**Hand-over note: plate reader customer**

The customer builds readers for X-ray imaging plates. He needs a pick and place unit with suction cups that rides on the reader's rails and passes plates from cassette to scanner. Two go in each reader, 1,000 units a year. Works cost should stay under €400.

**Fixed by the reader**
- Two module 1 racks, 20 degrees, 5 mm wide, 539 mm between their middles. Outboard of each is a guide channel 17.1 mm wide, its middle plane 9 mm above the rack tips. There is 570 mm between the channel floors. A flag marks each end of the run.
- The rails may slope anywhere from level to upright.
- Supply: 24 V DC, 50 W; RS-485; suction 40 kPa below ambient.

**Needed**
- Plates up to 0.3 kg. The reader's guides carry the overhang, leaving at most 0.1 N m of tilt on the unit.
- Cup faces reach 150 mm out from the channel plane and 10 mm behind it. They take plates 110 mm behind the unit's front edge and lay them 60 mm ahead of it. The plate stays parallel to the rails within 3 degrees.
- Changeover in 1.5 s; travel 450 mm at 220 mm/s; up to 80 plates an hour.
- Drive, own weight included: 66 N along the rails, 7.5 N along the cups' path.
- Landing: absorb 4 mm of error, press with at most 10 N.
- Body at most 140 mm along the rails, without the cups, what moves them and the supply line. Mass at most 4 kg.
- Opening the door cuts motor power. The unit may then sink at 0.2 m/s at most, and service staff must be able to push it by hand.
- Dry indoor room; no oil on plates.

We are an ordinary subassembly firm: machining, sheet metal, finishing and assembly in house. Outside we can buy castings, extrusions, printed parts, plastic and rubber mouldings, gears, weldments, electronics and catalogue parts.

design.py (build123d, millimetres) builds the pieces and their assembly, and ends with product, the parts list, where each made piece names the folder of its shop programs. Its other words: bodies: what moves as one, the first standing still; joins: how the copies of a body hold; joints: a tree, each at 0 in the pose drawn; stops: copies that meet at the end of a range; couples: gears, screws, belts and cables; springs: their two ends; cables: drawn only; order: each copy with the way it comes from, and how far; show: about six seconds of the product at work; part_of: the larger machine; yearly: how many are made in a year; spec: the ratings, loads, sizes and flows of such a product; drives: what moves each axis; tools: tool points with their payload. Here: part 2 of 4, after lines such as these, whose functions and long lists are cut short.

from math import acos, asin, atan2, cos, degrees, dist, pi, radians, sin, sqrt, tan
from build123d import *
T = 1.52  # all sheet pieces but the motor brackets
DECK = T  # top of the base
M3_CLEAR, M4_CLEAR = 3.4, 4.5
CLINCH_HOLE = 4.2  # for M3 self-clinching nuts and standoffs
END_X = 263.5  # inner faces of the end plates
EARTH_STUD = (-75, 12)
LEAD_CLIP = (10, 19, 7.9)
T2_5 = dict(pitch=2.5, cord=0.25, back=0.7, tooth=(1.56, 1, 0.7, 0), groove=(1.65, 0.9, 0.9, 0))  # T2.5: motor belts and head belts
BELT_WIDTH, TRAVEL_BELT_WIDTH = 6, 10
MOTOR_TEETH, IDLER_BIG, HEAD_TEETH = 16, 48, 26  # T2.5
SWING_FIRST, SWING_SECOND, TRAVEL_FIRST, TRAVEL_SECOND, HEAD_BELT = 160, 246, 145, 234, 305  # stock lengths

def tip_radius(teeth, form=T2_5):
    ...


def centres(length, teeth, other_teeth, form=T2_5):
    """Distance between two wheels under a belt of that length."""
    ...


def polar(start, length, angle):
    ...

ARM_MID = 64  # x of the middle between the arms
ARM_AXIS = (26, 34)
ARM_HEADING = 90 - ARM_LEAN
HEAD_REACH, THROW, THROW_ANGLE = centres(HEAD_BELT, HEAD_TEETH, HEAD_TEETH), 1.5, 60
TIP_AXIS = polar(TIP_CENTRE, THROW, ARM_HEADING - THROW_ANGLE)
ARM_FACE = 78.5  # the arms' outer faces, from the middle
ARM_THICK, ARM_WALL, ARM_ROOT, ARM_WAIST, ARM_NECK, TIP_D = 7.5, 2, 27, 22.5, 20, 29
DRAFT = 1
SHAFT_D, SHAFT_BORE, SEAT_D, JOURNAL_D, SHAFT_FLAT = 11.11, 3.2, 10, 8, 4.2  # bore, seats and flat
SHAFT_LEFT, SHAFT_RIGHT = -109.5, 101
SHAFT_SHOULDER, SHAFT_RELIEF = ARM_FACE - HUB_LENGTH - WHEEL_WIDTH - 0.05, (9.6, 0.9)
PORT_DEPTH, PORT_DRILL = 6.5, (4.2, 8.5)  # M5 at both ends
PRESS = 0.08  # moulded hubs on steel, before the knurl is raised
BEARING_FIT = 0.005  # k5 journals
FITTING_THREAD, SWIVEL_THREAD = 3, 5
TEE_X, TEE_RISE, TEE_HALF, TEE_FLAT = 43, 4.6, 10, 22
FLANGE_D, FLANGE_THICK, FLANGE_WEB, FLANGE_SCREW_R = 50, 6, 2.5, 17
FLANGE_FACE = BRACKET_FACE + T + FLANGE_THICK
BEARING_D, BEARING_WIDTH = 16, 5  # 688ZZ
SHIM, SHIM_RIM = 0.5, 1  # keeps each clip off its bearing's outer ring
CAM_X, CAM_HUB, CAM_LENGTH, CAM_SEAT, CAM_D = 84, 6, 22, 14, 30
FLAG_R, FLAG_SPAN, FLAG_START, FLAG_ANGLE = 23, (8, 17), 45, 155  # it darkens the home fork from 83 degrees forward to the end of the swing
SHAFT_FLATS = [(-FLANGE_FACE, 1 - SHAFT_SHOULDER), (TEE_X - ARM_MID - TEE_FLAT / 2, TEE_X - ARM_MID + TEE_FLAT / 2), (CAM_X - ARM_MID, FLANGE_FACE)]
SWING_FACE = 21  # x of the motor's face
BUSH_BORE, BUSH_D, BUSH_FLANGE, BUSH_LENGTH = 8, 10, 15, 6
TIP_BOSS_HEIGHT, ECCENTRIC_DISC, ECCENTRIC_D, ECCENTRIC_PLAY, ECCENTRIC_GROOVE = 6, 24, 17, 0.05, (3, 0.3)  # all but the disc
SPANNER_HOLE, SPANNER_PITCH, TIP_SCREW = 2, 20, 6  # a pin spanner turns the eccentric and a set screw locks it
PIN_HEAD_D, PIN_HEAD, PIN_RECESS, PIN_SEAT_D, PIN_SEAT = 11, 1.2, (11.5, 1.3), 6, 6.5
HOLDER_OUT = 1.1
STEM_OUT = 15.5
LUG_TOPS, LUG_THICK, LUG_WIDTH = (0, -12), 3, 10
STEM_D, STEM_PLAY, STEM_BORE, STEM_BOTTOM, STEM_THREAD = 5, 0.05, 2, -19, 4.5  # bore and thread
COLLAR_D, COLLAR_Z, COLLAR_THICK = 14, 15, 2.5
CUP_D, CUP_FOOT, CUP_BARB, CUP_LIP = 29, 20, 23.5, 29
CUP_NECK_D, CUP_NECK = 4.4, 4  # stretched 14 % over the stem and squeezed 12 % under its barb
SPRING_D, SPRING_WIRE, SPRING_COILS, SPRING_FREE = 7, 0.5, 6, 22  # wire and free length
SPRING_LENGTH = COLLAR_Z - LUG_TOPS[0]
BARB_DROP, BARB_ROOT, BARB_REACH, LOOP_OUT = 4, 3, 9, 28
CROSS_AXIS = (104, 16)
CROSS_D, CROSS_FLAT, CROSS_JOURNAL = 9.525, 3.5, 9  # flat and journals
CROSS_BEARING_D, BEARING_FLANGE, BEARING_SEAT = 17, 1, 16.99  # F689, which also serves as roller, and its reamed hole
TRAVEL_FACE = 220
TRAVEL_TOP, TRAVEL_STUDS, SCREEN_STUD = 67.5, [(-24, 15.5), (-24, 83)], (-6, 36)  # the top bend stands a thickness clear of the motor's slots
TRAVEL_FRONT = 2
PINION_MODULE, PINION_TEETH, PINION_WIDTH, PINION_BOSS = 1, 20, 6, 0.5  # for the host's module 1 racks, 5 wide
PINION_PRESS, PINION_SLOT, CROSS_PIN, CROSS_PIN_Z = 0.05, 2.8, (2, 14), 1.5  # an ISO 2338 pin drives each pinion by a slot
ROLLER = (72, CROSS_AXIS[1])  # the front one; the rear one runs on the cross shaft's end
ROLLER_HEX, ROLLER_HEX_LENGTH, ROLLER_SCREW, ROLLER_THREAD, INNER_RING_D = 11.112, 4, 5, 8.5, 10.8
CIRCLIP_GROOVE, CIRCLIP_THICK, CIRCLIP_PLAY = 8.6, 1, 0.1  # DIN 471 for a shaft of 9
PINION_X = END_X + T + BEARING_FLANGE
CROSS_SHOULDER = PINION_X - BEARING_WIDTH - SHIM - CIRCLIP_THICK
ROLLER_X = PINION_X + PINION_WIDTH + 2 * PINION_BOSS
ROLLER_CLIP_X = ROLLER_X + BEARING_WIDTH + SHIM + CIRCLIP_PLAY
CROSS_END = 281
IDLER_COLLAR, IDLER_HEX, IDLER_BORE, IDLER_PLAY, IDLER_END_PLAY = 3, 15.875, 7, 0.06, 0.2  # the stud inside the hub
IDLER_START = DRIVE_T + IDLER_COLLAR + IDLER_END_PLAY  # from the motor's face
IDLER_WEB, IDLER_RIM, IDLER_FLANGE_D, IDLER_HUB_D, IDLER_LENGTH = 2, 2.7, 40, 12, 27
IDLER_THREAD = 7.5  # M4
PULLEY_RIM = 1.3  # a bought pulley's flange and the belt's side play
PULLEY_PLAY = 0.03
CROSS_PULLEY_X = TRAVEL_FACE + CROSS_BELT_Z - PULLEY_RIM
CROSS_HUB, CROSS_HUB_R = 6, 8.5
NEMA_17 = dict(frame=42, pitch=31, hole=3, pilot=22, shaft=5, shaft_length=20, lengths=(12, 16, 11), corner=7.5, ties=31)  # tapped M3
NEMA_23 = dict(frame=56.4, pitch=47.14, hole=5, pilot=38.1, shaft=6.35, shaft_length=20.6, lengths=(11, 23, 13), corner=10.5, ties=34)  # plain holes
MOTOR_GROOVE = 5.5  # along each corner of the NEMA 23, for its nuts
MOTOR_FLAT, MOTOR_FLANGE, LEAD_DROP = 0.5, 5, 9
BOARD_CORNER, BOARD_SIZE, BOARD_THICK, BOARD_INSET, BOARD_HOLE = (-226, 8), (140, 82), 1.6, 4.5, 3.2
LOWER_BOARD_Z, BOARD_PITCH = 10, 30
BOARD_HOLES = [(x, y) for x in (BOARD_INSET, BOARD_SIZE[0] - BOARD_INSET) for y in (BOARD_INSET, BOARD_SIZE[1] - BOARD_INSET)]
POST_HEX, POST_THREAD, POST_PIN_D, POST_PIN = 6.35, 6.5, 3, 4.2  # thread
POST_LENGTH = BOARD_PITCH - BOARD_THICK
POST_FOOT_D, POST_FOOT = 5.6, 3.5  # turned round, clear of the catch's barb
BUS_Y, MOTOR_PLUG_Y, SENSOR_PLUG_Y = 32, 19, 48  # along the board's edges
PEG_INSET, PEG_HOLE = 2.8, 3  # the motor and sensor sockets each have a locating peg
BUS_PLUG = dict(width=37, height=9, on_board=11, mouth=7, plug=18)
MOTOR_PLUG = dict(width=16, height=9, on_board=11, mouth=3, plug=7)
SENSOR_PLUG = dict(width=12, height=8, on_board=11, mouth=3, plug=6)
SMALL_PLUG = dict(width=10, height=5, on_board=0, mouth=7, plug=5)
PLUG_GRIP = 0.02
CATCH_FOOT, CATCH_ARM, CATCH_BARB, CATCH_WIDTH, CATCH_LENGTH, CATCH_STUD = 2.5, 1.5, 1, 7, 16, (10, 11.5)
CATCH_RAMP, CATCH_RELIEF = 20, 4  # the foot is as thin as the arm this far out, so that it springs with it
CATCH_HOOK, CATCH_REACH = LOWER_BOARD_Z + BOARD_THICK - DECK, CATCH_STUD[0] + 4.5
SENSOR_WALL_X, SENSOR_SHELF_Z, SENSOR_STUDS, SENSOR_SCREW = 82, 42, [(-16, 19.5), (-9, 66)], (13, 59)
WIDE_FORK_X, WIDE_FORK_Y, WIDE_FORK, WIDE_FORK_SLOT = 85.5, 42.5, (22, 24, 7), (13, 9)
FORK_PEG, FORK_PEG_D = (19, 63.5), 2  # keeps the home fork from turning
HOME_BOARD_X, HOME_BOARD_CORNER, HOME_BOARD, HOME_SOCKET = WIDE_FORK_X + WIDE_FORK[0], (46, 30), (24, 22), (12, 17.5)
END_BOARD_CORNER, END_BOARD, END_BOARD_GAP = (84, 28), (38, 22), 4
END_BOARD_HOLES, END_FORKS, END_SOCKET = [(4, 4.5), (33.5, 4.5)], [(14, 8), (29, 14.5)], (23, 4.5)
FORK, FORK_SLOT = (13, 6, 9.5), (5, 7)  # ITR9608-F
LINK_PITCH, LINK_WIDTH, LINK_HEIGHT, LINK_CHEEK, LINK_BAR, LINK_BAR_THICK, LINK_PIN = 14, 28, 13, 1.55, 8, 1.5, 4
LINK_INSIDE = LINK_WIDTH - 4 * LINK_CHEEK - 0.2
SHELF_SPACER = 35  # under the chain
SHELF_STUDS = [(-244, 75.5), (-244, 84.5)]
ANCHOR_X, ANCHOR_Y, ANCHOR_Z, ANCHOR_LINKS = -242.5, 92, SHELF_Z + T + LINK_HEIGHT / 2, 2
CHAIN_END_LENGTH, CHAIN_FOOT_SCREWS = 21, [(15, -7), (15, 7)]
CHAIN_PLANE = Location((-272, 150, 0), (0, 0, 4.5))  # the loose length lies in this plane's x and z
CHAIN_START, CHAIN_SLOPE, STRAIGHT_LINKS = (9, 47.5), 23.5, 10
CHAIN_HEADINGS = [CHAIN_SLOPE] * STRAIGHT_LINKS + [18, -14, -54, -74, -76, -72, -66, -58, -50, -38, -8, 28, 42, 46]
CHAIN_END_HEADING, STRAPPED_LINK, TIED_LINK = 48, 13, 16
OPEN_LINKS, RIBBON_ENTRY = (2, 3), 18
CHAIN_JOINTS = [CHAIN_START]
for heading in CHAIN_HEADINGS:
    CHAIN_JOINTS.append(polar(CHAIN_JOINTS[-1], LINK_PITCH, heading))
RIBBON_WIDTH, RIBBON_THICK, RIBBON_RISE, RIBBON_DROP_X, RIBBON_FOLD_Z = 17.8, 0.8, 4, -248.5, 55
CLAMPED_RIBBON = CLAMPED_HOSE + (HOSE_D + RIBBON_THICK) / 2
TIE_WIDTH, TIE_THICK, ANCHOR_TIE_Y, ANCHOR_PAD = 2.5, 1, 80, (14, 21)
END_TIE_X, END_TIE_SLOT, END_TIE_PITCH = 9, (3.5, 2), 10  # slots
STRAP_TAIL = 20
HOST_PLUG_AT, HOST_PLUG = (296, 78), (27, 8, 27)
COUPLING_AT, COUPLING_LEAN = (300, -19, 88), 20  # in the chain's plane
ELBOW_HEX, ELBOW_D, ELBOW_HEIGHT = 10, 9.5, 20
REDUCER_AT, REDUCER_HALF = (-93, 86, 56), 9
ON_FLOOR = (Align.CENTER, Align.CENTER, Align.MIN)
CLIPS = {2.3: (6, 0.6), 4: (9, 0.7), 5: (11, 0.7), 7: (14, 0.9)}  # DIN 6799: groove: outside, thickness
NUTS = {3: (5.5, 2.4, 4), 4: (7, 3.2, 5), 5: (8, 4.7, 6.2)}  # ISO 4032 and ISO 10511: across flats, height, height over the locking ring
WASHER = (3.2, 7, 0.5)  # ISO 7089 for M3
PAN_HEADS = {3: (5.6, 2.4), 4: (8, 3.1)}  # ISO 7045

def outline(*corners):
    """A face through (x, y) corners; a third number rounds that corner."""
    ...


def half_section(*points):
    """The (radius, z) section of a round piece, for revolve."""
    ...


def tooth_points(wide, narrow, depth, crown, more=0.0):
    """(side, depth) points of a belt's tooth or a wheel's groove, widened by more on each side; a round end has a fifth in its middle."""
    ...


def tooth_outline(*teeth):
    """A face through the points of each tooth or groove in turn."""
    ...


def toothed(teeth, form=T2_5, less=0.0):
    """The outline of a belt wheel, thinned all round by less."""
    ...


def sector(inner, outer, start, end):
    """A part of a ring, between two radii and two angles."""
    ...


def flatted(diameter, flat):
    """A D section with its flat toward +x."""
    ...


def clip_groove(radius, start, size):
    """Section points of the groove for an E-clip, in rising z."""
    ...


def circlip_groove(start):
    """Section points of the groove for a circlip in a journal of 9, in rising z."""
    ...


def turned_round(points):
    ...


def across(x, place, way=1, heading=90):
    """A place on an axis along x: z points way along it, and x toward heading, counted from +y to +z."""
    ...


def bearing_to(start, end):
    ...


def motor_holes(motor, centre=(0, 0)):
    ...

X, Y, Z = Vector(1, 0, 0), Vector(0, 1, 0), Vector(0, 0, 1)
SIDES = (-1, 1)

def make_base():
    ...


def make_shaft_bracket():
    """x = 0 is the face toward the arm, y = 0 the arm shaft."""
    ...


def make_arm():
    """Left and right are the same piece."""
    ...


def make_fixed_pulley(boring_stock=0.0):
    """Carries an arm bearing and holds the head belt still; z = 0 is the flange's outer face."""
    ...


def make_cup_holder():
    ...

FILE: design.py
def make_pinion():
    """Module 1, 20 degrees; z = 0 bears on the bearing's inner ring, and the roller's on the other end."""
    pitch = PINION_MODULE * PINION_TEETH / 2
    base, tip, root = pitch * cos(radians(20)), pitch + PINION_MODULE, pitch - 1.25 * PINION_MODULE
    involute = lambda r: degrees(tan(acos(base / r)) - acos(base / r))
    half = lambda r: 90 / PINION_TEETH - 0.25 + involute(pitch) - involute(r)  # half a tooth, less backlash
    step, top = 360 / PINION_TEETH, PINION_BOSS + PINION_WIDTH
    bore = (CROSS_JOURNAL - PINION_PRESS) / 2
    with BuildPart() as pinion:
        with BuildSketch(Plane.XY.offset(PINION_BOSS)):
            with BuildLine():
                for a in (k * step for k in range(PINION_TEETH)):
                    for way in SIDES:
                        Line(polar((0, 0), root, a + way * half(base)), polar((0, 0), base, a + way * half(base)))
                        ThreePointArc(*[polar((0, 0), r, a + way * half(r)) for r in (base, pitch + 0.2, tip)])
                    CenterArc((0, 0), tip, a - half(tip), 2 * half(tip))
                    CenterArc((0, 0), root, a + half(base), step - 2 * half(base))
            make_face()
        extrude(amount=PINION_WIDTH)
        Cylinder(INNER_RING_D / 2 + 0.3, top + PINION_BOSS, align=ON_FLOOR)
        for start in (25, 205):
            extrude(Pos(0, 0, top) * sector(6.1, 7.4, start, start + 130), amount=PINION_WIDTH - 2, dir=-Z, taper=DRAFT, mode=Mode.SUBTRACT)
        revolve(half_section((0, 0), (bore + 0.3, 0), (bore, 0.3), (bore, top + PINION_BOSS), (0, top + PINION_BOSS)), Axis.Z, mode=Mode.SUBTRACT)
        Box(CROSS_PIN[1] + 0.4, CROSS_PIN[0] - PINION_PRESS, PINION_SLOT, align=ON_FLOOR, mode=Mode.SUBTRACT)
    return pinion.part


def make_board_catch():
    """x runs outward from the board's edge, y up from the foot, z along the edge."""
    inner, outer, reach, nose = 0.3, 0.3 + CATCH_ARM, CATCH_REACH, CATCH_HOOK + 0.6
    ramp = (inner + CATCH_BARB) / tan(radians(CATCH_RAMP))
    with BuildPart() as catch:
        extrude(outline((inner, 0), (reach, 0), (reach, CATCH_FOOT), (CATCH_RELIEF, CATCH_FOOT), (CATCH_RELIEF, CATCH_ARM, 0.5), (outer, CATCH_ARM, 0.8),
                        (outer, 14.5, 4), (8, 20), (14, 20), (14, 22), (7.3, 22), (inner, 16.3), (inner, nose + ramp),
                        (-CATCH_BARB, nose), (-CATCH_BARB, CATCH_HOOK), (inner, CATCH_HOOK)), amount=CATCH_WIDTH, taper=0.6)
        extrude(outline((CATCH_RELIEF, 0), (reach, 0), (reach, CATCH_FOOT), (CATCH_RELIEF, CATCH_FOOT)), amount=CATCH_LENGTH, taper=0.6)
        with BuildSketch(Plane.XZ):
            add(outline((CATCH_STUD[0] - 1.6, CATCH_STUD[1] - 1.7, 1.5), (CATCH_STUD[0] + 1.6, CATCH_STUD[1] - 1.7, 1.5),
                        (CATCH_STUD[0] + 1.75, CATCH_LENGTH), (CATCH_STUD[0] - 1.75, CATCH_LENGTH)))
        extrude(amount=CATCH_FOOT, both=True, mode=Mode.SUBTRACT)
    return catch.part


def make_suction_cup():
    """z = 0 is the height of the head's pivot."""
    neck, neck_top, r = CUP_NECK_D / 2, CUP_FOOT + CUP_NECK, CUP_D / 2
    with BuildPart() as cup:
        revolve(half_section((neck, CUP_FOOT), (8.8, CUP_FOOT, 0.8), (9.6, 24.6, 1), (r, CUP_LIP - 0.8), (r, CUP_LIP), (r - 0.6, CUP_LIP),
                             (8.4, 26.4, 6), (3.4, 25.8), (3.3, neck_top), (neck, neck_top)), Axis.Z)
    return cup.part


# ================================================================== turned pieces: outside sections as (radius, z), in rising z
def arm_shaft_end(end):
    inner, journal = FLANGE_FACE - BEARING_WIDTH, (JOURNAL_D + BEARING_FIT) / 2
    floor, seat_start = SHAFT_RELIEF[0] / 2, SHAFT_SHOULDER + SHAFT_RELIEF[1]
    return [(SHAFT_D / 2, SHAFT_SHOULDER), (floor, SHAFT_SHOULDER), (floor, seat_start), (SEAT_D / 2, seat_start), (SEAT_D / 2, inner - 0.4), (SEAT_D / 2 - 0.4, inner), (journal, inner),
            *clip_groove(journal, FLANGE_FACE + SHIM, 7), (journal, end - 0.4), (journal - 0.4, end)]


ARM_SHAFT_ENDS = (arm_shaft_end(-SHAFT_LEFT), arm_shaft_end(SHAFT_RIGHT))
CROSS_R = (CROSS_JOURNAL + BEARING_FIT) / 2
ROLLER_END = [*circlip_groove(ROLLER_CLIP_X), (CROSS_R, CROSS_END - 0.5), (CROSS_R - 0.2, CROSS_END)]
CROSS_SHAFT_END = [(CROSS_D / 2, CROSS_SHOULDER), *circlip_groove(CROSS_SHOULDER)[1:], *ROLLER_END]
SET_SCREW_X = CROSS_PULLEY_X + 2 * PULLEY_RIM + TRAVEL_BELT_WIDTH + CROSS_HUB / 2
SET_SCREW_FLAT = (SET_SCREW_X - 5, SET_SCREW_X + 3)
CROSS_PIN_XS = [side * (PINION_X + CROSS_PIN_Z) for side in SIDES]
JOURNAL_R = (IDLER_BORE - IDLER_PLAY) / 2
IDLER_CLIP_Z = IDLER_COLLAR + 2 * IDLER_END_PLAY + IDLER_LENGTH
IDLER_STUD = [(JOURNAL_R, IDLER_COLLAR), *clip_groove(JOURNAL_R, IDLER_CLIP_Z, 5), (JOURNAL_R, IDLER_CLIP_Z + 2), (JOURNAL_R - 0.4, IDLER_CLIP_Z + 2.4)]
ROLLER_STUD = [(r, x - END_X - T) for r, x in ((INNER_RING_D / 2, END_X + T + ROLLER_HEX_LENGTH), (INNER_RING_D / 2, ROLLER_X), (CROSS_R, ROLLER_X), *ROLLER_END)]
ECCENTRIC_R = (ECCENTRIC_D - ECCENTRIC_PLAY) / 2
ECCENTRIC_NECK, (NECK_START, NECK_END) = ECCENTRIC_R - ECCENTRIC_GROOVE[1], ((TIP_BOSS_HEIGHT + way * ECCENTRIC_GROOVE[0]) / 2 for way in SIDES)
TIP_ECCENTRIC = [(ECCENTRIC_R - 0.3, 0), (ECCENTRIC_R, 0.3), (ECCENTRIC_R, NECK_START), (ECCENTRIC_NECK, NECK_START), (ECCENTRIC_NECK, NECK_END), (ECCENTRIC_R, NECK_END),
                 (ECCENTRIC_R, TIP_BOSS_HEIGHT), (ECCENTRIC_DISC / 2, TIP_BOSS_HEIGHT), (ECCENTRIC_DISC / 2, ARM_THICK - 0.3), (ECCENTRIC_DISC / 2 - 0.3, ARM_THICK)]
POST_CLIP_Z = POST_LENGTH + BOARD_THICK + 0.2
POST_TOP = [(POST_PIN_D / 2, POST_LENGTH), *clip_groove(POST_PIN_D / 2, POST_CLIP_Z, 2.3),
            (POST_PIN_D / 2, POST_LENGTH + POST_PIN - 0.6), (POST_PIN_D / 2 - 0.6, POST_LENGTH + POST_PIN)]
PIN_SHOULDER = ARM_THICK + HOLDER_OUT
TIP_PIN = [(PIN_HEAD_D / 2 - 0.3, 0), (PIN_HEAD_D / 2, 0.3), (PIN_HEAD_D / 2, PIN_HEAD), (BUSH_BORE / 2 - 0.02, PIN_HEAD), (BUSH_BORE / 2 - 0.02, PIN_SHOULDER),
           ((PIN_SEAT_D + PRESS) / 2, PIN_SHOULDER), ((PIN_SEAT_D + PRESS) / 2, PIN_SHOULDER + PIN_SEAT - 1), (PIN_SEAT_D / 2 - 0.3, PIN_SHOULDER + PIN_SEAT)]
PIN_KNURL = (PIN_SHOULDER + 0.5, PIN_SHOULDER + PIN_SEAT - 1)
STEM_R = (STEM_D - STEM_PLAY) / 2
STEM_CLIP_Z = LUG_TOPS[0] - LUG_THICK - CLIPS[4][1]
STEM_LOWER = [(STEM_R - 0.3, STEM_BOTTOM), (STEM_R, STEM_BOTTOM + 0.3), *clip_groove(STEM_R, STEM_CLIP_Z, 4), (STEM_R, COLLAR_Z), (COLLAR_D / 2, COLLAR_Z)]
STEM_UPPER = [(COLLAR_D / 2, COLLAR_Z + COLLAR_THICK), (5.5, CUP_FOOT), (STEM_D / 2, CUP_FOOT), (STEM_D / 2, CUP_BARB), (3.2, CUP_BARB), (3.2, CUP_BARB + 0.7), (2.2, CUP_BARB + 2.2)]


def threaded_tail(d, length):
    """Section points of a thread below z = 0, with its lead and its relief."""
    core = d / 2 - 0.12 * d
    return [(core, -length), (d / 2, -length + 0.12 * d), (d / 2, -1.3), (core, -1.3), (core, 0)]


POST_TAIL = [*threaded_tail(3, POST_THREAD), (POST_FOOT_D / 2, 0), (POST_FOOT_D / 2, POST_FOOT)]


def make_arm_shaft():
    """Hollow: it takes the vacuum from the swivel elbow to the tee. z = 0 is the middle between the arms."""
    drill, drilled = PORT_DRILL[0] / 2, PORT_DRILL[1]
    port = lambda end: [(2.5, end), (2.5, end - PORT_DEPTH), (drill, end - PORT_DEPTH), (drill, end - drilled), (SHAFT_BORE / 2, end - drilled - 0.3)]
    with BuildPart() as shaft:
        revolve(half_section(*turned_round(ARM_SHAFT_ENDS[0] + port(-SHAFT_LEFT)), *ARM_SHAFT_ENDS[1], *port(SHAFT_RIGHT)), Axis.Z)
        for start, end in SHAFT_FLATS:
            with Locations((SHAFT_FLAT, 0, start)):
                Box(SHAFT_D, SHAFT_D, end - start, align=(Align.MIN, Align.CENTER, Align.MIN), mode=Mode.SUBTRACT)
        with Locations(Location((0, 0, TEE_X - ARM_MID), (0, 90, 0))):
            Cylinder(3 / 2, SHAFT_D, align=ON_FLOOR, mode=Mode.SUBTRACT)
    return shaft.part


def make_cross_shaft():
    """Bright bar with both journals ground; its two pin holes lie in one plane and keep the pinions in step."""
    with BuildPart() as shaft:
        revolve(half_section((0, -CROSS_END), *turned_round(CROSS_SHAFT_END), *CROSS_SHAFT_END, (0, CROSS_END)), Axis.Z)
        with Locations((CROSS_FLAT, 0, SET_SCREW_FLAT[0])):
            Box(CROSS_D, CROSS_D, SET_SCREW_FLAT[1] - SET_SCREW_FLAT[0], align=(Align.MIN, Align.CENTER, Align.MIN), mode=Mode.SUBTRACT)
        with Locations(*[Location((0, 0, z), (0, 90, 0)) for z in CROSS_PIN_XS]):
            Cylinder(CROSS_PIN[0] / 2, CROSS_D, mode=Mode.SUBTRACT)
    return shaft.part


def make_idler_stud():
    """Screws on a flush M4 stud of the motor bracket."""
    with BuildPart() as stud:
        with BuildSketch():
            RegularPolygon(IDLER_HEX / 2, 6, major_radius=False)
        extrude(amount=IDLER_COLLAR)
        revolve(half_section((0, IDLER_COLLAR), *IDLER_STUD, (0, IDLER_STUD[-1][1])), Axis.Z)
        revolve(half_section((0, 0), (2, 0), (2, IDLER_THREAD), (1.65, IDLER_THREAD), (1.65, IDLER_THREAD + 2.5), (0, IDLER_THREAD + 3.5)), Axis.Z, mode=Mode.SUBTRACT)
    return stud.part


def make_roller_stud():
    """Carries a front roller past the rack, in line with the rear one; z = 0 bears on the end plate."""
    with BuildPart() as stud:
        with BuildSketch():
            RegularPolygon(ROLLER_HEX / 2, 6, major_radius=False)
        extrude(amount=ROLLER_HEX_LENGTH)
        revolve(half_section((0, -ROLLER_THREAD), *threaded_tail(ROLLER_SCREW, ROLLER_THREAD), (INNER_RING_D / 2, 0), *ROLLER_STUD, (0, ROLLER_STUD[-1][1])), Axis.Z)
    return stud.part


def make_board_post():
    """Clamps the lower board and pins the upper; the pin across from the catch takes an E-clip."""
    with BuildPart() as post:
        with BuildSketch(Plane.XY.offset(POST_FOOT)):
            RegularPolygon(POST_HEX / 2, 6, major_radius=False)
        extrude(amount=POST_LENGTH - POST_FOOT)
        revolve(half_section((0, -POST_THREAD), *POST_TAIL, *POST_TOP, (0, POST_TOP[-1][1])), Axis.Z)
    return post.part


def make_tip_eccentric():
    """z = 0 is the arm's outer face, and the head's pivot lies toward +x."""
    with BuildPart() as eccentric:
        revolve(half_section((0, 0), *TIP_ECCENTRIC, (0, ARM_THICK)), Axis.Z)
        with Locations((THROW, 0, ARM_THICK)):
            CounterBoreHole(BUSH_D / 2, PIN_RECESS[0] / 2, PIN_RECESS[1])
        with Locations((0, 0, ARM_THICK)):
            with GridLocations(0, SPANNER_PITCH, 1, 2):
                Hole(SPANNER_HOLE / 2)
    return eccentric.part


def make_tip_pin():
    with BuildPart() as pin:
        revolve(half_section((0, 0), *TIP_PIN, (0, TIP_PIN[-1][1])), Axis.Z)
    return pin.part


def make_cup_stem():
    """z = 0 is the height of the head's pivot."""
    bore, drilled = STEM_BORE / 2, STEM_BOTTOM + STEM_THREAD + 2
    with BuildPart() as stem:
        revolve(half_section((bore, drilled + 0.15), (1.25, drilled), (1.25, STEM_BOTTOM + STEM_THREAD), (1.5, STEM_BOTTOM + STEM_THREAD), (1.5, STEM_BOTTOM),
                             *STEM_LOWER, *STEM_UPPER, (bore, STEM_UPPER[-1][1])), Axis.Z)
    return stem.part


def make_cup_spring():
    with BuildPart() as spring:
        Cylinder(SPRING_D / 2, SPRING_LENGTH, align=ON_FLOOR)
        Cylinder(SPRING_D / 2 - SPRING_WIRE, SPRING_LENGTH, align=ON_FLOOR, mode=Mode.SUBTRACT)
    return spring.part


# ================================================================== circuit boards, bare
def bare_board(size, holes, pegs=()):
    with BuildPart() as board:
        with BuildSketch():
            Rectangle(*size, align=Align.MIN)
            for hole in (*holes, *pegs):
                with Locations(hole):
                    Circle((BOARD_HOLE if hole in holes else PEG_HOLE) / 2, mode=Mode.SUBTRACT)
        extrude(amount=BOARD_THICK)
    return board.part


def make_stepper_board():
    return bare_board(BOARD_SIZE, BOARD_HOLES, [(BOARD_SIZE[0] - PEG_INSET, y) for y in (MOTOR_PLUG_Y, SENSOR_PLUG_Y)])


def make_home_board():
    return bare_board(HOME_BOARD, [])


def make_end_board():
    """Seen from outside the left end, so x runs from the back to the front."""
    return bare_board(END_BOARD, [(END_BOARD[0] - y, z) for y, z in END_BOARD_HOLES])


# ================================================================== bought: fasteners and bearings
def make_screw(d, length):
    """ISO 7045."""
    head, height = PAN_HEADS[d]
    with BuildPart() as screw:
        revolve(half_section((0, -length), (0.38 * d, -length), (d / 2, -length + 0.12 * d), (d / 2, 0), (head / 2, 0), (head / 2, height, 0.55 * height), (0, height)), Axis.Z)
        with BuildSketch(Plane.XY.offset(height)):
            Rectangle(0.9 * d, 0.2 * d)
            Rectangle(0.2 * d, 0.9 * d)
        extrude(amount=-0.55 * height, mode=Mode.SUBTRACT)
    return screw.part


def make_set_screw(d, length):
    """ISO 4026."""
    with BuildPart() as screw:
        revolve(half_section((0, -length), (0.38 * d, -length), (d / 2, -length + 0.12 * d), (d / 2, 0), (0, 0)), Axis.Z)
        with BuildSketch():
            RegularPolygon(d / 4, 6, major_radius=False)
        extrude(amount=-0.39 * length, mode=Mode.SUBTRACT)
    return screw.part


def make_nut(d, locking=False):
    flats, height, overall = NUTS[d]
    with BuildPart() as nut:
        with BuildSketch():
            RegularPolygon(flats / 2, 6, major_radius=False)
        extrude(amount=height)
        revolve(half_section((d / 2, 0), (0.49 * flats, 0), (0.6 * flats, 0.4), (0.6 * flats, height - 0.4), (0.49 * flats, height), (d / 2, height)), Axis.Z, mode=Mode.INTERSECT)
        if locking:
            revolve(half_section((d / 2, height), (0.47 * flats, height), (0.4 * flats, overall), (d / 2, overall)), Axis.Z)
    return nut.part


def make_washer():
    with BuildPart() as washer:
        Cylinder(WASHER[1] / 2, WASHER[2], align=ON_FLOOR)
        Cylinder(WASHER[0] / 2, WASHER[2], align=ON_FLOOR, mode=Mode.SUBTRACT)
    return washer.part


def make_shim(bore):
    with BuildPart() as shim:
        Cylinder(bore / 2 + SHIM_RIM, SHIM, align=ON_FLOOR)
        Cylinder(bore / 2 + 0.03, SHIM, align=ON_FLOOR, mode=Mode.SUBTRACT)
    return shim.part


def make_pin(d, length):
    """ISO 2338."""
    with BuildPart() as pin:
        Cylinder(d / 2, length, align=ON_FLOOR)
        chamfer(pin.edges().filter_by(GeomType.CIRCLE), 0.1 * d)
    return pin.part

def make_stud(d, length):
    with BuildPart() as stud:
        revolve(half_section((0, 0), (d / 2, 0), (d / 2, length - 0.12 * d), (0.38 * d, length), (0, length)), Axis.Z)
    return stud.part


def make_standoff(length):
    with BuildPart() as standoff:
        revolve(half_section((1.5, 0), (CLINCH_HOLE / 2, 0), (CLINCH_HOLE / 2, length), (1.5, length)), Axis.Z)
    return standoff.part


def make_clinch_nut():
    with BuildPart() as nut:
        revolve(half_section((1.5, -0.9), (CLINCH_HOLE / 2, -0.9), (CLINCH_HOLE / 2, 0), (3.15, 0), (3.15, 1.5), (1.5, 1.5)), Axis.Z)
    return nut.part


def make_spacer(length):
    with BuildPart() as spacer:
        with BuildSketch():
            RegularPolygon(NUTS[3][0] / 2, 6, major_radius=False)
            Circle(3 / 2, mode=Mode.SUBTRACT)
        extrude(amount=length)
    return spacer.part


def make_e_clip(size):
    """Open toward +x."""
    outside, thick = CLIPS[size]
    with BuildPart() as clip:
        with BuildSketch():
            Circle(outside / 2)
            Circle(size / 2, mode=Mode.SUBTRACT)
            Rectangle(outside, 0.87 * size, align=(Align.MIN, Align.CENTER), mode=Mode.SUBTRACT)
        extrude(amount=thick)
    return clip.part


def make_circlip():
    """Its eyes lie toward +x."""
    r = CIRCLIP_GROOVE / 2
    with BuildPart() as clip:
        with BuildSketch():
            with Locations((-0.4, 0)):
                Circle(r + 1.3)
            with Locations((r + 1.4, 0)):
                RectangleRounded(3.4, 6, 1.2)
                Rectangle(6, 0.8, mode=Mode.SUBTRACT)
                with GridLocations(0, 3.2, 1, 2):
                    Circle(0.6, mode=Mode.SUBTRACT)
            Circle(r, mode=Mode.SUBTRACT)
        extrude(amount=CIRCLIP_THICK)
    return clip.part


def make_inner_ring(bore, outside=BEARING_D):
    r, w = (bore + 0.32 * (outside - bore)) / 2, BEARING_WIDTH
    with BuildPart() as ring:
        revolve(half_section((bore / 2 + 0.2, 0), (r, 0), (r, w), (bore / 2 + 0.2, w), (bore / 2, w - 0.2), (bore / 2, 0.2)), Axis.Z)
    return ring.part


def make_outer_ring(bore, outside=BEARING_D, flange=0):
    r, w, o = (bore + 0.375 * (outside - bore)) / 2, BEARING_WIDTH, outside / 2
    start = [(o + flange, 0), (o + flange, flange), (o, flange)] if flange else [(o - 0.3, 0), (o, 0.3)]
    with BuildPart() as ring:
        revolve(half_section((r, 0), *start, (o, w - 0.3), (o - 0.3, w), (r, w)), Axis.Z)
    return ring.part


def make_bush():
    with BuildPart() as bush:
        revolve(half_section((BUSH_BORE / 2, -1), (BUSH_FLANGE / 2, -1), (BUSH_FLANGE / 2, 0), (BUSH_D / 2, 0), (BUSH_D / 2, BUSH_LENGTH - 0.4),
                             (BUSH_D / 2 - 0.3, BUSH_LENGTH), (BUSH_BORE / 2, BUSH_LENGTH)), Axis.Z)
    return bush.part


# ================================================================== bought: drives
def motor_section(motor, corner):
    half, c = motor["frame"] / 2, corner
    with BuildSketch() as section:
        add(outline(*[(a * x, b * y) for a, b in ((1, 1), (-1, 1), (-1, -1), (1, -1)) for x, y in ((half, half - c), (half - c, half))[::a * b]]))
        if motor is NEMA_23:
            with Locations(*motor_holes(motor)):
                Circle(MOTOR_GROOVE, mode=Mode.SUBTRACT)
    return section.sketch


def make_front_cap(motor):
    """z = 0 is the mounting face, the shaft points to +z."""
    length = motor["lengths"][0]
    with BuildPart() as cap:
        extrude(motor_section(motor, motor["corner"] if motor is NEMA_23 else 4), amount=-length)
        with BuildSketch():
            RectangleRounded(motor["frame"], motor["frame"], 4.6)
        extrude(amount=-MOTOR_FLANGE)
        Cylinder(motor["pilot"] / 2, 1.5, align=ON_FLOOR)
        with Locations((0, 0, -length)):
            Cylinder(0.42 * motor["frame"], length - 6, align=ON_FLOOR, mode=Mode.SUBTRACT)
        Cylinder(motor["shaft"] / 2 + 0.02, 2 * length, mode=Mode.SUBTRACT)
        with Locations(*motor_holes(motor)):
            Cylinder(motor["hole"] / 2, 2 * MOTOR_FLANGE, mode=Mode.SUBTRACT)
    return cap.part


def make_stator(motor):
    """Eight wound poles."""
    (front, length, _), bore = motor["lengths"], 0.31 * motor["frame"]
    with BuildPart() as stator:
        with BuildSketch(Plane.XY.offset(-front)):
            add(motor_section(motor, motor["corner"]))
            Circle(bore, mode=Mode.SUBTRACT)
            with PolarLocations(bore + 1.5, 8, 22.5):
                Rectangle(5, 1.6, mode=Mode.SUBTRACT)
        extrude(amount=-length)
    return stator.part


def make_rear_cap(motor):
    """The leads leave by the grommet on its side."""
    front, stack, length = motor["lengths"]
    back = -front - stack - length
    with BuildPart() as cap:
        extrude(Pos(0, 0, back) * motor_section(motor, motor["corner"] if motor is NEMA_23 else 4), amount=length)
        with Locations((0, 0, back + 6)):
            Cylinder(0.42 * motor["frame"], length, align=ON_FLOOR, mode=Mode.SUBTRACT)
        with Locations((0, 0, back)):
            Cylinder(motor["shaft"] / 2 + 0.02, length, align=ON_FLOOR, mode=Mode.SUBTRACT)
            with GridLocations(motor["ties"], motor["ties"], 2, 2):
                Cylinder(2.6, 1, align=ON_FLOOR, mode=Mode.SUBTRACT)  # the four tie screws
        with Locations((-LEAD_DROP, (1 if motor is NEMA_17 else -1) * motor["frame"] / 2, back + length / 2)):
            Box(8, 4, 7)
    return cap.part


def make_rotor(motor):
    front, stack, rear = motor["lengths"]
    r, end, body = motor["shaft"] / 2, motor["shaft_length"], 0.31 * motor["frame"] - 0.15
    with BuildPart() as rotor:
        revolve(half_section((0, 1 - front - stack - rear), (r, 1 - front - stack - rear), (r, 5.9 - front - stack - rear + 0.2), (r + 1, 6.1 - front - stack - rear), (r + 1, -front - stack),
                             (body, -front - stack), (body, -front), (r + 1, -front), (r + 1, -6.1), (r, -6.1), (r, end - 0.4), (r - 0.4, end), (0, end)), Axis.Z)
        with Locations((r - MOTOR_FLAT, 0, IDLER_START)):
            Box(r, 2 * r, end, align=(Align.MIN, Align.CENTER, Align.MIN), mode=Mode.SUBTRACT)
    return rotor.part


def make_pulley(teeth, belt_width, shaft, hub=0, form=T2_5):
    """Flanged pulley: with a hub and a set screw, or else with a D bore."""
    width, flange, bore = belt_width + 2 * PULLEY_RIM, tip_radius(teeth, form) + 1.4, shaft + PULLEY_PLAY
    with BuildPart() as pulley:
        extrude(toothed(teeth, form), amount=width)
        with Locations((0, 0, 0), (0, 0, width - 0.8)):
            Cylinder(flange, 0.8, align=ON_FLOOR)
        if hub:
            with Locations((0, 0, width)):
                Cylinder(CROSS_HUB_R, hub, align=ON_FLOOR)
            Cylinder(bore / 2, width + hub, align=ON_FLOOR, mode=Mode.SUBTRACT)
            Cone(bore / 2 + 0.4, bore / 2, 0.4, align=ON_FLOOR, mode=Mode.SUBTRACT)
            with Locations(Location((0, 0, width + hub / 2), (0, 90, 0))):
                Cylinder(3 / 2, CROSS_HUB_R, align=ON_FLOOR, mode=Mode.SUBTRACT)
        else:
            extrude(flatted(bore, bore / 2 - MOTOR_FLAT), amount=width, mode=Mode.SUBTRACT)
    return pulley.part


def make_belt(length, teeth, other_teeth, width=BELT_WIDTH, form=T2_5):
    """From a wheel at the origin to one along +x."""
    # the teeth that lie in the wheels' grooves are left out
    span, r1, r2 = centres(length, teeth, other_teeth, form), tip_radius(teeth, form), tip_radius(other_teeth, form)
    pitch, (wide, narrow, depth, crown), sunk = form["pitch"], form["tooth"], 0.1
    turn = 90 - degrees(asin((r1 - r2) / span))
    with BuildPart() as belt:
        with BuildSketch():
            for more, mode in ((form["back"], Mode.ADD), (0, Mode.SUBTRACT)):
                with BuildLine():
                    first = CenterArc((0, 0), r1 + more, turn, 360 - 2 * turn)
                    second = CenterArc((span, 0), r2 + more, -turn, 2 * turn)
                    Line(first @ 1, second @ 0)
                    Line(second @ 1, first @ 0)
                make_face(mode=mode)
            start, end = (sqrt(2 * r * depth) + 1.6 for r in (r1, r2))
            count = int((span * sin(radians(turn)) - start - end) / pitch) + 1
            with Locations(*[Location(polar(polar((0, 0), r1, way * turn), start + k * pitch, way * (turn - 90)), way * turn + 90) for way in SIDES for k in range(count)]):
                add(Pos(0, -sunk) * tooth_outline(tooth_points(wide, narrow, depth + sunk, crown)))
        extrude(amount=width)
    return belt.part


# ================================================================== bought: electrics
def make_socket(size):
    """Keyed header: x = 0 is the board's edge or face, the mouth looks to +x."""
    with BuildPart() as socket:
        with Locations((-size["on_board"], 0, 0)):
            Box(size["on_board"] + size["mouth"], size["width"], size["height"], align=(Align.MIN, Align.CENTER, Align.MIN))
        extrude(plug_nose(size), amount=-5, mode=Mode.SUBTRACT)
    return socket.part


def plug_nose(size, grip=0.0):
    w, h = size["width"] / 2 - 1 + grip, size["height"] - 1
    return Plane.YZ.offset(size["mouth"]) * outline((-w + 1, 1), (w, 1), (w, h), (-w, h), (-w, 2))


def make_plug(size):
    with BuildPart() as plug:
        with Locations((size["mouth"], 0, 0)):
            Box(size["plug"], size["width"], size["height"], align=(Align.MIN, Align.CENTER, Align.MIN))
        chamfer(plug.edges().filter_by(Axis.X), 0.8)
        extrude(plug_nose(size, PLUG_GRIP), amount=-5)
        if size is BUS_PLUG:
            with Locations((BOARD_CORNER[0] - RIBBON_DROP_X, 0, 0)):
                Box(RIBBON_THICK, RIBBON_WIDTH, size["height"], align=ON_FLOOR, mode=Mode.SUBTRACT)
        elif size is not SMALL_PLUG:
            with Locations((size["mouth"], 0, size["height"])):
                Box(size["plug"] - 1, 4, 1.5, align=(Align.MIN, Align.CENTER, Align.MIN))  # the latch's grip
    return plug.part


def make_fork():
    with BuildPart() as fork:
        Box(*FORK, align=ON_FLOOR)
        with Locations((0, 0, FORK[2] - FORK_SLOT[1])):
            Box(FORK_SLOT[0], FORK[1], FORK_SLOT[1], align=ON_FLOOR, mode=Mode.SUBTRACT)
        chamfer(fork.edges().filter_by(Axis.Y).group_by(Axis.Z)[-1], 0.8)
    return fork.part


def make_wide_fork():
    """Its slot opens to -y; z = 0 is the face that is screwed on."""
    with BuildPart() as fork:
        Box(*WIDE_FORK, align=(Align.MIN, Align.MIN, Align.MAX))
        with Locations((SENSOR_WALL_X + SENSOR_SCREW[0] - WIDE_FORK_X, SENSOR_SCREW[1] - WIDE_FORK_Y, 0)):
            Cylinder(3 / 2, 2 * WIDE_FORK[2], mode=Mode.SUBTRACT)
        with Locations((SENSOR_WALL_X + FORK_PEG[0] - WIDE_FORK_X, FORK_PEG[1] - WIDE_FORK_Y, 0)):
            Cylinder(FORK_PEG_D / 2, T, align=ON_FLOOR)
        with Locations((CAM_X + sum(FLAG_SPAN) / 2 - WIDE_FORK_X, 0, 0)):
            Box(*WIDE_FORK_SLOT, WIDE_FORK[2], align=(Align.CENTER, Align.MIN, Align.MAX), mode=Mode.SUBTRACT)
    return fork.part


def make_ring_terminal():
    """For M3; the barrel points to +x."""
    with BuildPart() as terminal:
        with BuildSketch():
            Circle(3.3)
            Rectangle(6, 3.4, align=(Align.MIN, Align.CENTER))
            Circle(1.6, mode=Mode.SUBTRACT)
        extrude(amount=0.8)
        with Locations(Location((5.5, 0, 1.9), (0, 90, 0))):
            Cylinder(1.9, 9, align=ON_FLOOR)
    return terminal.part


def make_host_plug():
    with BuildPart() as plug:
        Box(*HOST_PLUG, align=ON_FLOOR)
        fillet(plug.edges().filter_by(Axis.Z), 1)
        with Locations((0, 0, HOST_PLUG[2] - 4)):
            Box(HOST_PLUG[0] + 2, 4, 3, align=ON_FLOOR)
        with Locations((0, 0, HOST_PLUG[2] - 8)):
            Box(HOST_PLUG[0] - 4, HOST_PLUG[1] - 3, 8, align=ON_FLOOR, mode=Mode.SUBTRACT)
        Box(RIBBON_WIDTH, RIBBON_THICK, 6, align=ON_FLOOR, mode=Mode.SUBTRACT)
    return plug.part


def make_lead_clip():
    """Self-adhesive; the leads run along x and are slipped in from +y, under the finger."""
    length, depth, height = LEAD_CLIP
    with BuildPart() as clip:
        with BuildSketch(Plane.YZ):
            add(outline((0, 0), (depth, 0), (depth, 1), (1, 1), (1, height - 1), (depth - 3.5, height - 1), (depth - 2, 2.5), (depth - 1, 2.8),
                        (depth - 2.8, height, 1), (0, height, 1)))
        extrude(amount=length / 2, both=True)
    return clip.part


def make_label(size):
    with BuildPart() as label:
        with BuildSketch():
            RectangleRounded(*size[:2], 1)
        extrude(amount=size[2])
    return label.part


# ================================================================== bought: drag chain and ribbon
def chain_cheeks(length, eyes=True, pins=True):
    """The two side plates of a link along +x: eyes outside at x = 0, pins inside at x = length."""
    r, half = LINK_HEIGHT / 2, LINK_WIDTH / 2
    with BuildPart() as cheeks:
        for y, thick, at_eye, at_pin in ((half, LINK_CHEEK, True, False), (half - LINK_CHEEK, 0.1, False, False), (half - LINK_CHEEK - 0.1, LINK_CHEEK, False, True)):
            start, end = 3 if eyes and not at_eye else 0, length - 3 if pins and not at_pin else length
            with BuildSketch(Plane.XZ.offset(-y)):
                add(outline((start, -r), (end, -r), (end, r), (start, r)))
                for x, used, mine in ((0, eyes, at_eye), (length, pins, at_pin)):
                    if used:
                        with Locations((x, 0)):
                            Circle(r if mine else r + 0.2, mode=Mode.ADD if mine else Mode.SUBTRACT)
                if eyes and at_eye:
                    Circle(LINK_PIN / 2 + 0.03, mode=Mode.SUBTRACT)
            extrude(amount=thick)
        if pins:
            with Locations(Location((length, half - LINK_CHEEK - 0.1, 0), (-90, 0, 0))):
                Cylinder(LINK_PIN / 2, 0.8, align=ON_FLOOR)
        mirror(about=Plane.XZ)
    return cheeks.part


def chain_bar(middle, way, length=LINK_BAR):
    with Locations((middle, 0, way * (LINK_HEIGHT - LINK_BAR_THICK) / 2)):
        Box(length, LINK_INSIDE, LINK_BAR_THICK)


def make_chain_link(bars=SIDES):
    """The bar on the inside of the bend unclips."""
    with BuildPart() as link:
        add(chain_cheeks(LINK_PITCH))
        for way in bars:
            chain_bar(LINK_PITCH / 2, way)
    return link.part


def make_chain_anchor():
    """The chain's fixed end. One cheek is cut back to let the hose out."""
    length = CHAIN_END_LENGTH
    with BuildPart() as anchor:
        add(chain_cheeks(length, eyes=False))
        chain_bar((length - 3) / 2, -1, length - 3)
        with Locations((0, -LINK_INSIDE / 2, LINK_BAR_THICK - LINK_HEIGHT / 2)):
            Box(length - 14, LINK_WIDTH, LINK_HEIGHT, align=(Align.MIN, Align.MAX, Align.MIN), mode=Mode.SUBTRACT)
        with Locations(*[(y - ANCHOR_Y + length, ANCHOR_X - x, -LINK_HEIGHT / 2) for x, y in SHELF_STUDS]):
            Cylinder(M3_CLEAR / 2, 2 * LINK_BAR_THICK, mode=Mode.SUBTRACT)
    return anchor.part


def make_chain_end():
    with BuildPart() as end:
        add(chain_cheeks(CHAIN_END_LENGTH, pins=False))
        chain_bar((CHAIN_END_LENGTH + 3) / 2, -1, CHAIN_END_LENGTH - 3)
        with Locations(*[(x, y, -LINK_HEIGHT / 2) for x, y in CHAIN_FOOT_SCREWS]):
            Cylinder(M3_CLEAR / 2, 2 * LINK_BAR_THICK, mode=Mode.SUBTRACT)
        with Locations(*[(END_TIE_X, way * END_TIE_PITCH / 2, -LINK_HEIGHT / 2) for way in SIDES]):
            Box(*END_TIE_SLOT, 2 * LINK_BAR_THICK, mode=Mode.SUBTRACT)
    return end.part


def make_tie(half_loop, head):
    """A cable tie drawn tight across x, round a loop of which one side is given as (y, z) points in rising z."""
    loop = outline(*half_loop, *[(-y, z) for y, z in reversed(half_loop)])
    with BuildPart() as tie:
        with BuildSketch(Plane.YZ):
            add(loop)
            offset(amount=TIE_THICK)
            with Locations(head):
                RectangleRounded(4, 4, 0.6)
            add(loop, mode=Mode.SUBTRACT)
        extrude(amount=TIE_WIDTH / 2, both=True)
    return tie.part


def make_cable_tie():
    """Round a link."""
    return make_tie([(LINK_WIDTH / 2, way * LINK_HEIGHT / 2) for way in SIDES], (LINK_WIDTH / 2 + 2.2, 3))


def make_anchor_tie():
    """Round shelf and anchor; it presses the pad on ribbon and hose."""
    return make_tie([(LINK_WIDTH / 2, -LINK_HEIGHT / 2 - T), (LINK_WIDTH / 2, LINK_HEIGHT / 2)], (LINK_WIDTH / 2 + 2.2, 0))


def make_end_tie():
    """Through the slots of foot and end bracket, and round hose and ribbon."""
    web, floor, top = (END_TIE_PITCH - END_TIE_SLOT[1]) / 2, -LINK_HEIGHT / 2, CLAMPED_RIBBON + RIBBON_THICK / 2
    return make_tie([(web, floor - T), (web, floor + LINK_BAR_THICK), (RIBBON_WIDTH / 2, top - RIBBON_THICK), (RIBBON_WIDTH / 2, top)], (-6, top + 2.2))


def make_anchor_pad():
    """Foam rubber, as the tie squeezes it; z = 0 lies on the ribbon."""
    with BuildPart() as pad:
        Box(*ANCHOR_PAD, (LINK_HEIGHT - RIBBON_THICK) / 2 - CLAMPED_RIBBON, align=ON_FLOOR)
    return pad.part


def make_chain_strap():
    """Hook-and-loop tape round a link, with its tail."""
    with BuildPart() as strap:
        with BuildSketch(Plane.YZ):
            RectangleRounded(LINK_WIDTH + 2 * TIE_THICK, LINK_HEIGHT + 2 * TIE_THICK, TIE_THICK)
            with Locations((-LINK_WIDTH / 2, 0)):
                Rectangle(TIE_THICK, LINK_HEIGHT / 2 + STRAP_TAIL, align=Align.MAX)
            Rectangle(LINK_WIDTH, LINK_HEIGHT, mode=Mode.SUBTRACT)
        extrude(amount=LINK_BAR / 2, both=True)
    return strap.part


def in_chain(place, heading):
    return CHAIN_PLANE * Location((place[0], 0, place[1]), (0, -heading, 0))


def on_anchor(links):
    return Location((ANCHOR_X, ANCHOR_Y + links * LINK_PITCH, ANCHOR_Z), (0, 0, 90))


def chain_line(rise):
    """The loose length's line at that height over its joints, from its first link to the free end."""
    headings = [CHAIN_SLOPE, *CHAIN_HEADINGS, CHAIN_END_HEADING]
    return [polar(joint, rise / cos(radians(b - a) / 2), (a + b) / 2 + 90) for joint, a, b in zip(CHAIN_JOINTS, headings, headings[1:])]


def ribbon_edge(points, radius):
    """The ribbon seen edge on, along points with rounded corners."""
    return Face(Wire(FilletPolyline(*points, radius=radius, mode=Mode.PRIVATE).edges()).offset_2d(RIBBON_THICK / 2))


def make_ribbon():
    half, bus_y, level = RIBBON_WIDTH / 2, BOARD_CORNER[1] + BUS_Y, ANCHOR_Z + RIBBON_RISE
    cut = outline((-half, -RIBBON_THICK / 2), (half, -RIBBON_THICK / 2), (half, RIBBON_THICK / 2), (-half, RIBBON_THICK / 2))
    slope, last_y, clamped = in_chain(CHAIN_START, CHAIN_SLOPE), ANCHOR_Y + ANCHOR_LINKS * LINK_PITCH, ANCHOR_Z + CLAMPED_RIBBON
    on_slope = lambda along, rise: polar(polar(CHAIN_START, along, CHAIN_SLOPE), rise, CHAIN_SLOPE + 90)
    tail = polar(polar(CHAIN_JOINTS[-1], 14, CHAIN_END_HEADING), CLAMPED_RIBBON, CHAIN_END_HEADING + 90)
    line, under = [*chain_line(RIBBON_RISE)[STRAIGHT_LINKS:-1], chain_line(CLAMPED_RIBBON)[-1]], -LINK_HEIGHT / 2 - 0.6
    edges = [ribbon_edge([(RIBBON_DROP_X, LOWER_BOARD_Z), (RIBBON_DROP_X, RIBBON_FOLD_Z - 0.7), (ANCHOR_X + half - 1, RIBBON_FOLD_Z - 0.7)], 2.5),
             ribbon_edge([(bus_y - half + 1, RIBBON_FOLD_Z), (bus_y + 19, RIBBON_FOLD_Z), (ANCHOR_TIE_Y - 10, clamped), (ANCHOR_TIE_Y + 9, clamped),
                          (ANCHOR_Y + 10, level), (last_y, level)], 8),
             ribbon_edge([on_slope(RIBBON_ENTRY - half + 1, under), on_slope(RIBBON_ENTRY + half + 3, under), on_slope(RIBBON_ENTRY + 28, RIBBON_RISE), *line, tail], 7)]
    with BuildPart() as ribbon:
        extrude(Plane.XZ.offset(-bus_y) * edges[0], amount=half, both=True)
        extrude(Plane.YZ.offset(ANCHOR_X) * edges[1], amount=half, both=True)
        crease = outline((ANCHOR_X + 5 - half, bus_y - half), (ANCHOR_X + half, bus_y - half), (ANCHOR_X + half, bus_y + half - 5))
        extrude(Pos(0, 0, RIBBON_FOLD_Z) * crease, amount=2 * RIBBON_THICK, both=True, mode=Mode.SUBTRACT)
        entry = slope * Location(Plane((RIBBON_ENTRY, -LINK_WIDTH / 2 - 1, under - 0.7), X, -Y))
        loft([Plane((ANCHOR_X, last_y - 0.2, level), X, -Y) * cut, entry * cut], ruled=True)
        extrude(entry * cut, amount=-(LINK_WIDTH / 2 + half + 0.5))
        extrude(CHAIN_PLANE * (Plane.XZ * edges[2]), amount=half, both=True)
        # the free end makes a quarter twist into the plug
        stations = [(polar(tail, -0.2, CHAIN_END_HEADING), CHAIN_END_HEADING, 0), (polar(tail, 8, CHAIN_END_HEADING), CHAIN_END_HEADING, 5),
                    ((HOST_PLUG_AT[0] - 4, HOST_PLUG_AT[1] - 8), 62, 48), (HOST_PLUG_AT, 90, 90)]
        loft([in_chain(place, heading) * Rot(twist, 0, 0) * (Plane.YZ * cut) for place, heading, twist in stations], ruled=True)
        extrude(in_chain(HOST_PLUG_AT, 0) * cut, amount=6)
    return ribbon.part


# ================================================================== bought: air fittings
def barb(start, end):
    """Section of a barb for a hose of 3 bore, with a passage of 2."""
    return [(1, start), (1.6, start), (1.6, end - 2.5), (1.9, end - 2.5), (1.4, end), (1, end)]


def make_barbed_fitting(rise, reach, ways):
    """M3 tee or elbow: z = 0 seals on the work, the barbs lie along x."""
    with BuildPart() as fitting:
        revolve(half_section((0, -FITTING_THREAD), (1.5, -FITTING_THREAD), (1.5, 0), (BARB_ROOT, 0), (BARB_ROOT, rise + 2.8, 1), (0, rise + 2.8)), Axis.Z)
        with Locations((0, 0, -FITTING_THREAD)):
            Cylinder(0.9, FITTING_THREAD + rise + 0.9, align=ON_FLOOR, mode=Mode.SUBTRACT)
        for way in ways:
            along = Location((0, 0, rise), (0, 90 * way, 0))
            revolve(along * half_section(*barb(2, reach)), Axis((0, 0, rise), X))
            with Locations(along):
                Cylinder(1, reach, align=ON_FLOOR, mode=Mode.SUBTRACT)
    return fitting.part


def make_swivel_stem():
    """M5; z = 0 seals on the shaft's end."""
    with BuildPart() as stem:
        with BuildSketch():
            RegularPolygon(4, 6, major_radius=False)
        extrude(amount=ELBOW_HEX)
        revolve(half_section((0, -SWIVEL_THREAD), (2.5, -SWIVEL_THREAD), (2.5, ELBOW_HEX + 2), (3, ELBOW_HEX + 2), (3, ELBOW_HEX + 3), (0, ELBOW_HEX + 3)), Axis.Z)
        Cylinder(1.25, 4 * ELBOW_HEX, mode=Mode.SUBTRACT)
    return stem.part


def make_swivel_body():
    """The port for the tube points to +z, the stem comes from +x."""
    r = ELBOW_D / 2
    with BuildPart() as body:
        revolve(half_section((0, -r), (r, -r, 2), (r, ELBOW_HEIGHT), (2.9, ELBOW_HEIGHT), (2.9, ELBOW_HEIGHT - 4), (1.25, ELBOW_HEIGHT - 4), (1.25, -1.25), (0, -1.25)), Axis.Z)
        with Locations(Rot(0, 90, 0)):
            Cylinder(1.25, r, align=ON_FLOOR, mode=Mode.SUBTRACT)
        with Locations(Location((r - 2.92, 0, 0), (0, 90, 0))):
            Cylinder(2.52, r, align=ON_FLOOR, mode=Mode.SUBTRACT)
            Cylinder(3.02, 1.04, align=ON_FLOOR, mode=Mode.SUBTRACT)  # for the stem's bead
    return body.part


def make_swivel_collar():
    with BuildPart() as collar:
        revolve(half_section((2.05, -4), (2.9, -4), (2.9, 0), (ELBOW_D / 2, 0), (ELBOW_D / 2, 2.2, 0.6), (2.05, 2.2)), Axis.Z)
    return collar.part


def make_reducer():
    h = REDUCER_HALF
    with BuildPart() as reducer:
        revolve(half_section((1, -h), (2, -h), (2.6, -h + 3), (2.1, -h + 3), (2.1, -2), (3.6, -2), (3.6, 2), (1.4, 2), (1.4, h - 2.5), (1.7, h - 2.5), (1.3, h), (1, h)), Axis.Z)
    return reducer.part


def make_hose_coupling():
    """z = 0 is the hose's end; the free barb takes the host's hose."""
    with BuildPart() as coupling:
        revolve(half_section((1.2, -7), (1.8, -7), (2.3, -4), (2, -4), (2, 0), (3.5, 0), (3.5, 4), (2, 4), (2, 7), (2.5, 7), (2, 10), (2.5, 10), (1.8, 13), (1.2, 13)), Axis.Z)
    return coupling.part


# ================================================================== places
ARM_X = [ARM_MID + side * ARM_FACE for side in SIDES]
STEM_X = [x + side * STEM_OUT for x, side in zip(ARM_X, SIDES)]
ELBOW_X = ARM_MID + SHAFT_LEFT - ELBOW_HEX - 0.1 - ELBOW_D / 2
END_BOARD_X = -END_X - END_BOARD_GAP
BELT_HEADING = bearing_to(ARM_AXIS, TIP_AXIS)
ROLLERS = [(side, place) for place in (ROLLER, CROSS_AXIS) for side in SIDES]


def arm_place(side, out=0.0, place=ARM_AXIS, heading=ARM_HEADING):
    """In the arm's outer face, z toward the middle; unless told otherwise, on the arm shaft with x along the arm."""
    return across(ARM_MID + side * (ARM_FACE + out), place, -side, heading)


def head_place(side, out=0.0):
    """On the head's pivot, z outward and x up."""
    return across(ARM_MID + side * (ARM_FACE + out), TIP_AXIS, side)


def stem_place(side, z=0.0):
    """On the stem, z up and x outward."""
    return Location((ARM_MID + side * (ARM_FACE + STEM_OUT), TIP_AXIS[0], TIP_AXIS[1] + z), (0, 0, 90 - 90 * side))


def swing_place(z, place, heading=90):
    return across(SWING_FACE - z, place, -1, heading)


def travel_place(z, place, heading=90):
    return across(TRAVEL_FACE + z, place, 1, heading)


def board_edge(level, y, way):
    return Location((BOARD_CORNER[0] + (BOARD_SIZE[0] if way > 0 else 0), BOARD_CORNER[1] + y, level + BOARD_THICK), (0, 0, 90 - 90 * way))


SHAFT_PLACE = across(ARM_MID, ARM_AXIS, 1, ARM_HEADING)
TEE_PLACE = SHAFT_PLACE * Location((SHAFT_FLAT, 0, TEE_X - ARM_MID), (0, 90, 0))
HOME_SOCKET_PLACE = Pos(HOME_BOARD_X + BOARD_THICK, HOME_BOARD_CORNER[0] + HOME_SOCKET[0], HOME_BOARD_CORNER[1] + HOME_SOCKET[1] - SMALL_PLUG["height"] / 2)
END_SOCKET_PLACE = Pos(END_BOARD_X, END_BOARD_CORNER[0] + END_SOCKET[0], END_BOARD_CORNER[1] + END_SOCKET[1] - SMALL_PLUG["height"] / 2)
SCREEN_PLACE = Plane((TRAVEL_FACE + SCREEN_STUD[0], TRAVEL_FRONT, SCREEN_STUD[1]), (-cos(radians(35)), 0, sin(radians(35))), -Y).location
EARTH_PLACE = Location((*EARTH_STUD, DECK), (0, 0, 60))
CHAIN_END_PLACE = in_chain(CHAIN_JOINTS[-1], CHAIN_END_HEADING)
CHAIN_FOOT_PLACE = CHAIN_END_PLACE * Pos(0, 0, -LINK_HEIGHT / 2 - T)
COUPLING_PLACE = CHAIN_PLANE * Location(COUPLING_AT, (0, COUPLING_LEAN, 0))
LOOSE_LINKS = [in_chain(joint, heading) for joint, heading in zip(CHAIN_JOINTS, CHAIN_HEADINGS)]
FLANGE_SCREWS = [(ARM_AXIS[0] + way * FLANGE_SCREW_R, ARM_AXIS[1]) for way in SIDES]

if __name__ == "__main__":
    arm, fixed_pulley, holder, pinion, catch, cup = make_arm(), make_fixed_pulley(), make_cup_holder(), make_pinion(), make_board_catch(), make_suction_cup()
    shaft_bracket, idler_stud, roller_stud, post = make_shaft_bracket(), make_idler_stud(), make_roller_stud(), make_board_post()
    eccentric, tip_pin, stem, spring, board = make_tip_eccentric(), make_tip_pin(), make_cup_stem(), make_cup_spring(), make_stepper_board()
    link, open_link = make_chain_link(), make_chain_link(bars=[1])
    stud, stud_m4, nut, nut_m5, clinch_nut, washer = make_stud(3, 8), make_stud(4, 8), make_nut(3, True), make_nut(5, True), make_clinch_nut(), make_washer()
    long_stud = make_stud(3, 10)
    screw_5, screw_6, screw_8, screw_10, screw_m4 = make_screw(3, 5), make_screw(3, 6), make_screw(3, 8), make_screw(3, 10), make_screw(4, 12)
    nut_m4, tip_screw, cross_pin, shim_8, shim_9 = make_nut(4), make_set_screw(3, TIP_SCREW), make_pin(*CROSS_PIN), make_shim(JOURNAL_D), make_shim(CROSS_JOURNAL)
    board_standoff, short_standoff, shelf_spacer = make_standoff(LOWER_BOARD_Z), make_standoff(END_BOARD_GAP), make_spacer(SHELF_SPACER)
    clip = {size: make_e_clip(size) for size in CLIPS}
    inner_8, outer_8 = make_inner_ring(JOURNAL_D), make_outer_ring(JOURNAL_D)
    inner_9, flanged_9 = make_inner_ring(CROSS_JOURNAL, CROSS_BEARING_D), make_outer_ring(CROSS_JOURNAL, CROSS_BEARING_D, BEARING_FLANGE)
    bush, fork, terminal, circlip, lead_clip = make_bush(), make_fork(), make_ring_terminal(), make_circlip(), make_lead_clip()
    head_belt, cup_elbow = make_belt(HEAD_BELT, HEAD_TEETH, HEAD_TEETH), make_barbed_fitting(BARB_DROP, BARB_REACH, [1])
    bus_socket, motor_socket, sensor_socket, small_socket = map(make_socket, (BUS_PLUG, MOTOR_PLUG, SENSOR_PLUG, SMALL_PLUG))
    bus_plug, motor_plug, sensor_plug, small_plug = map(make_plug, (BUS_PLUG, MOTOR_PLUG, SENSOR_PLUG, SMALL_PLUG))

    assembly = Compound(children=[
        Location() * make_base(),  # Base-1
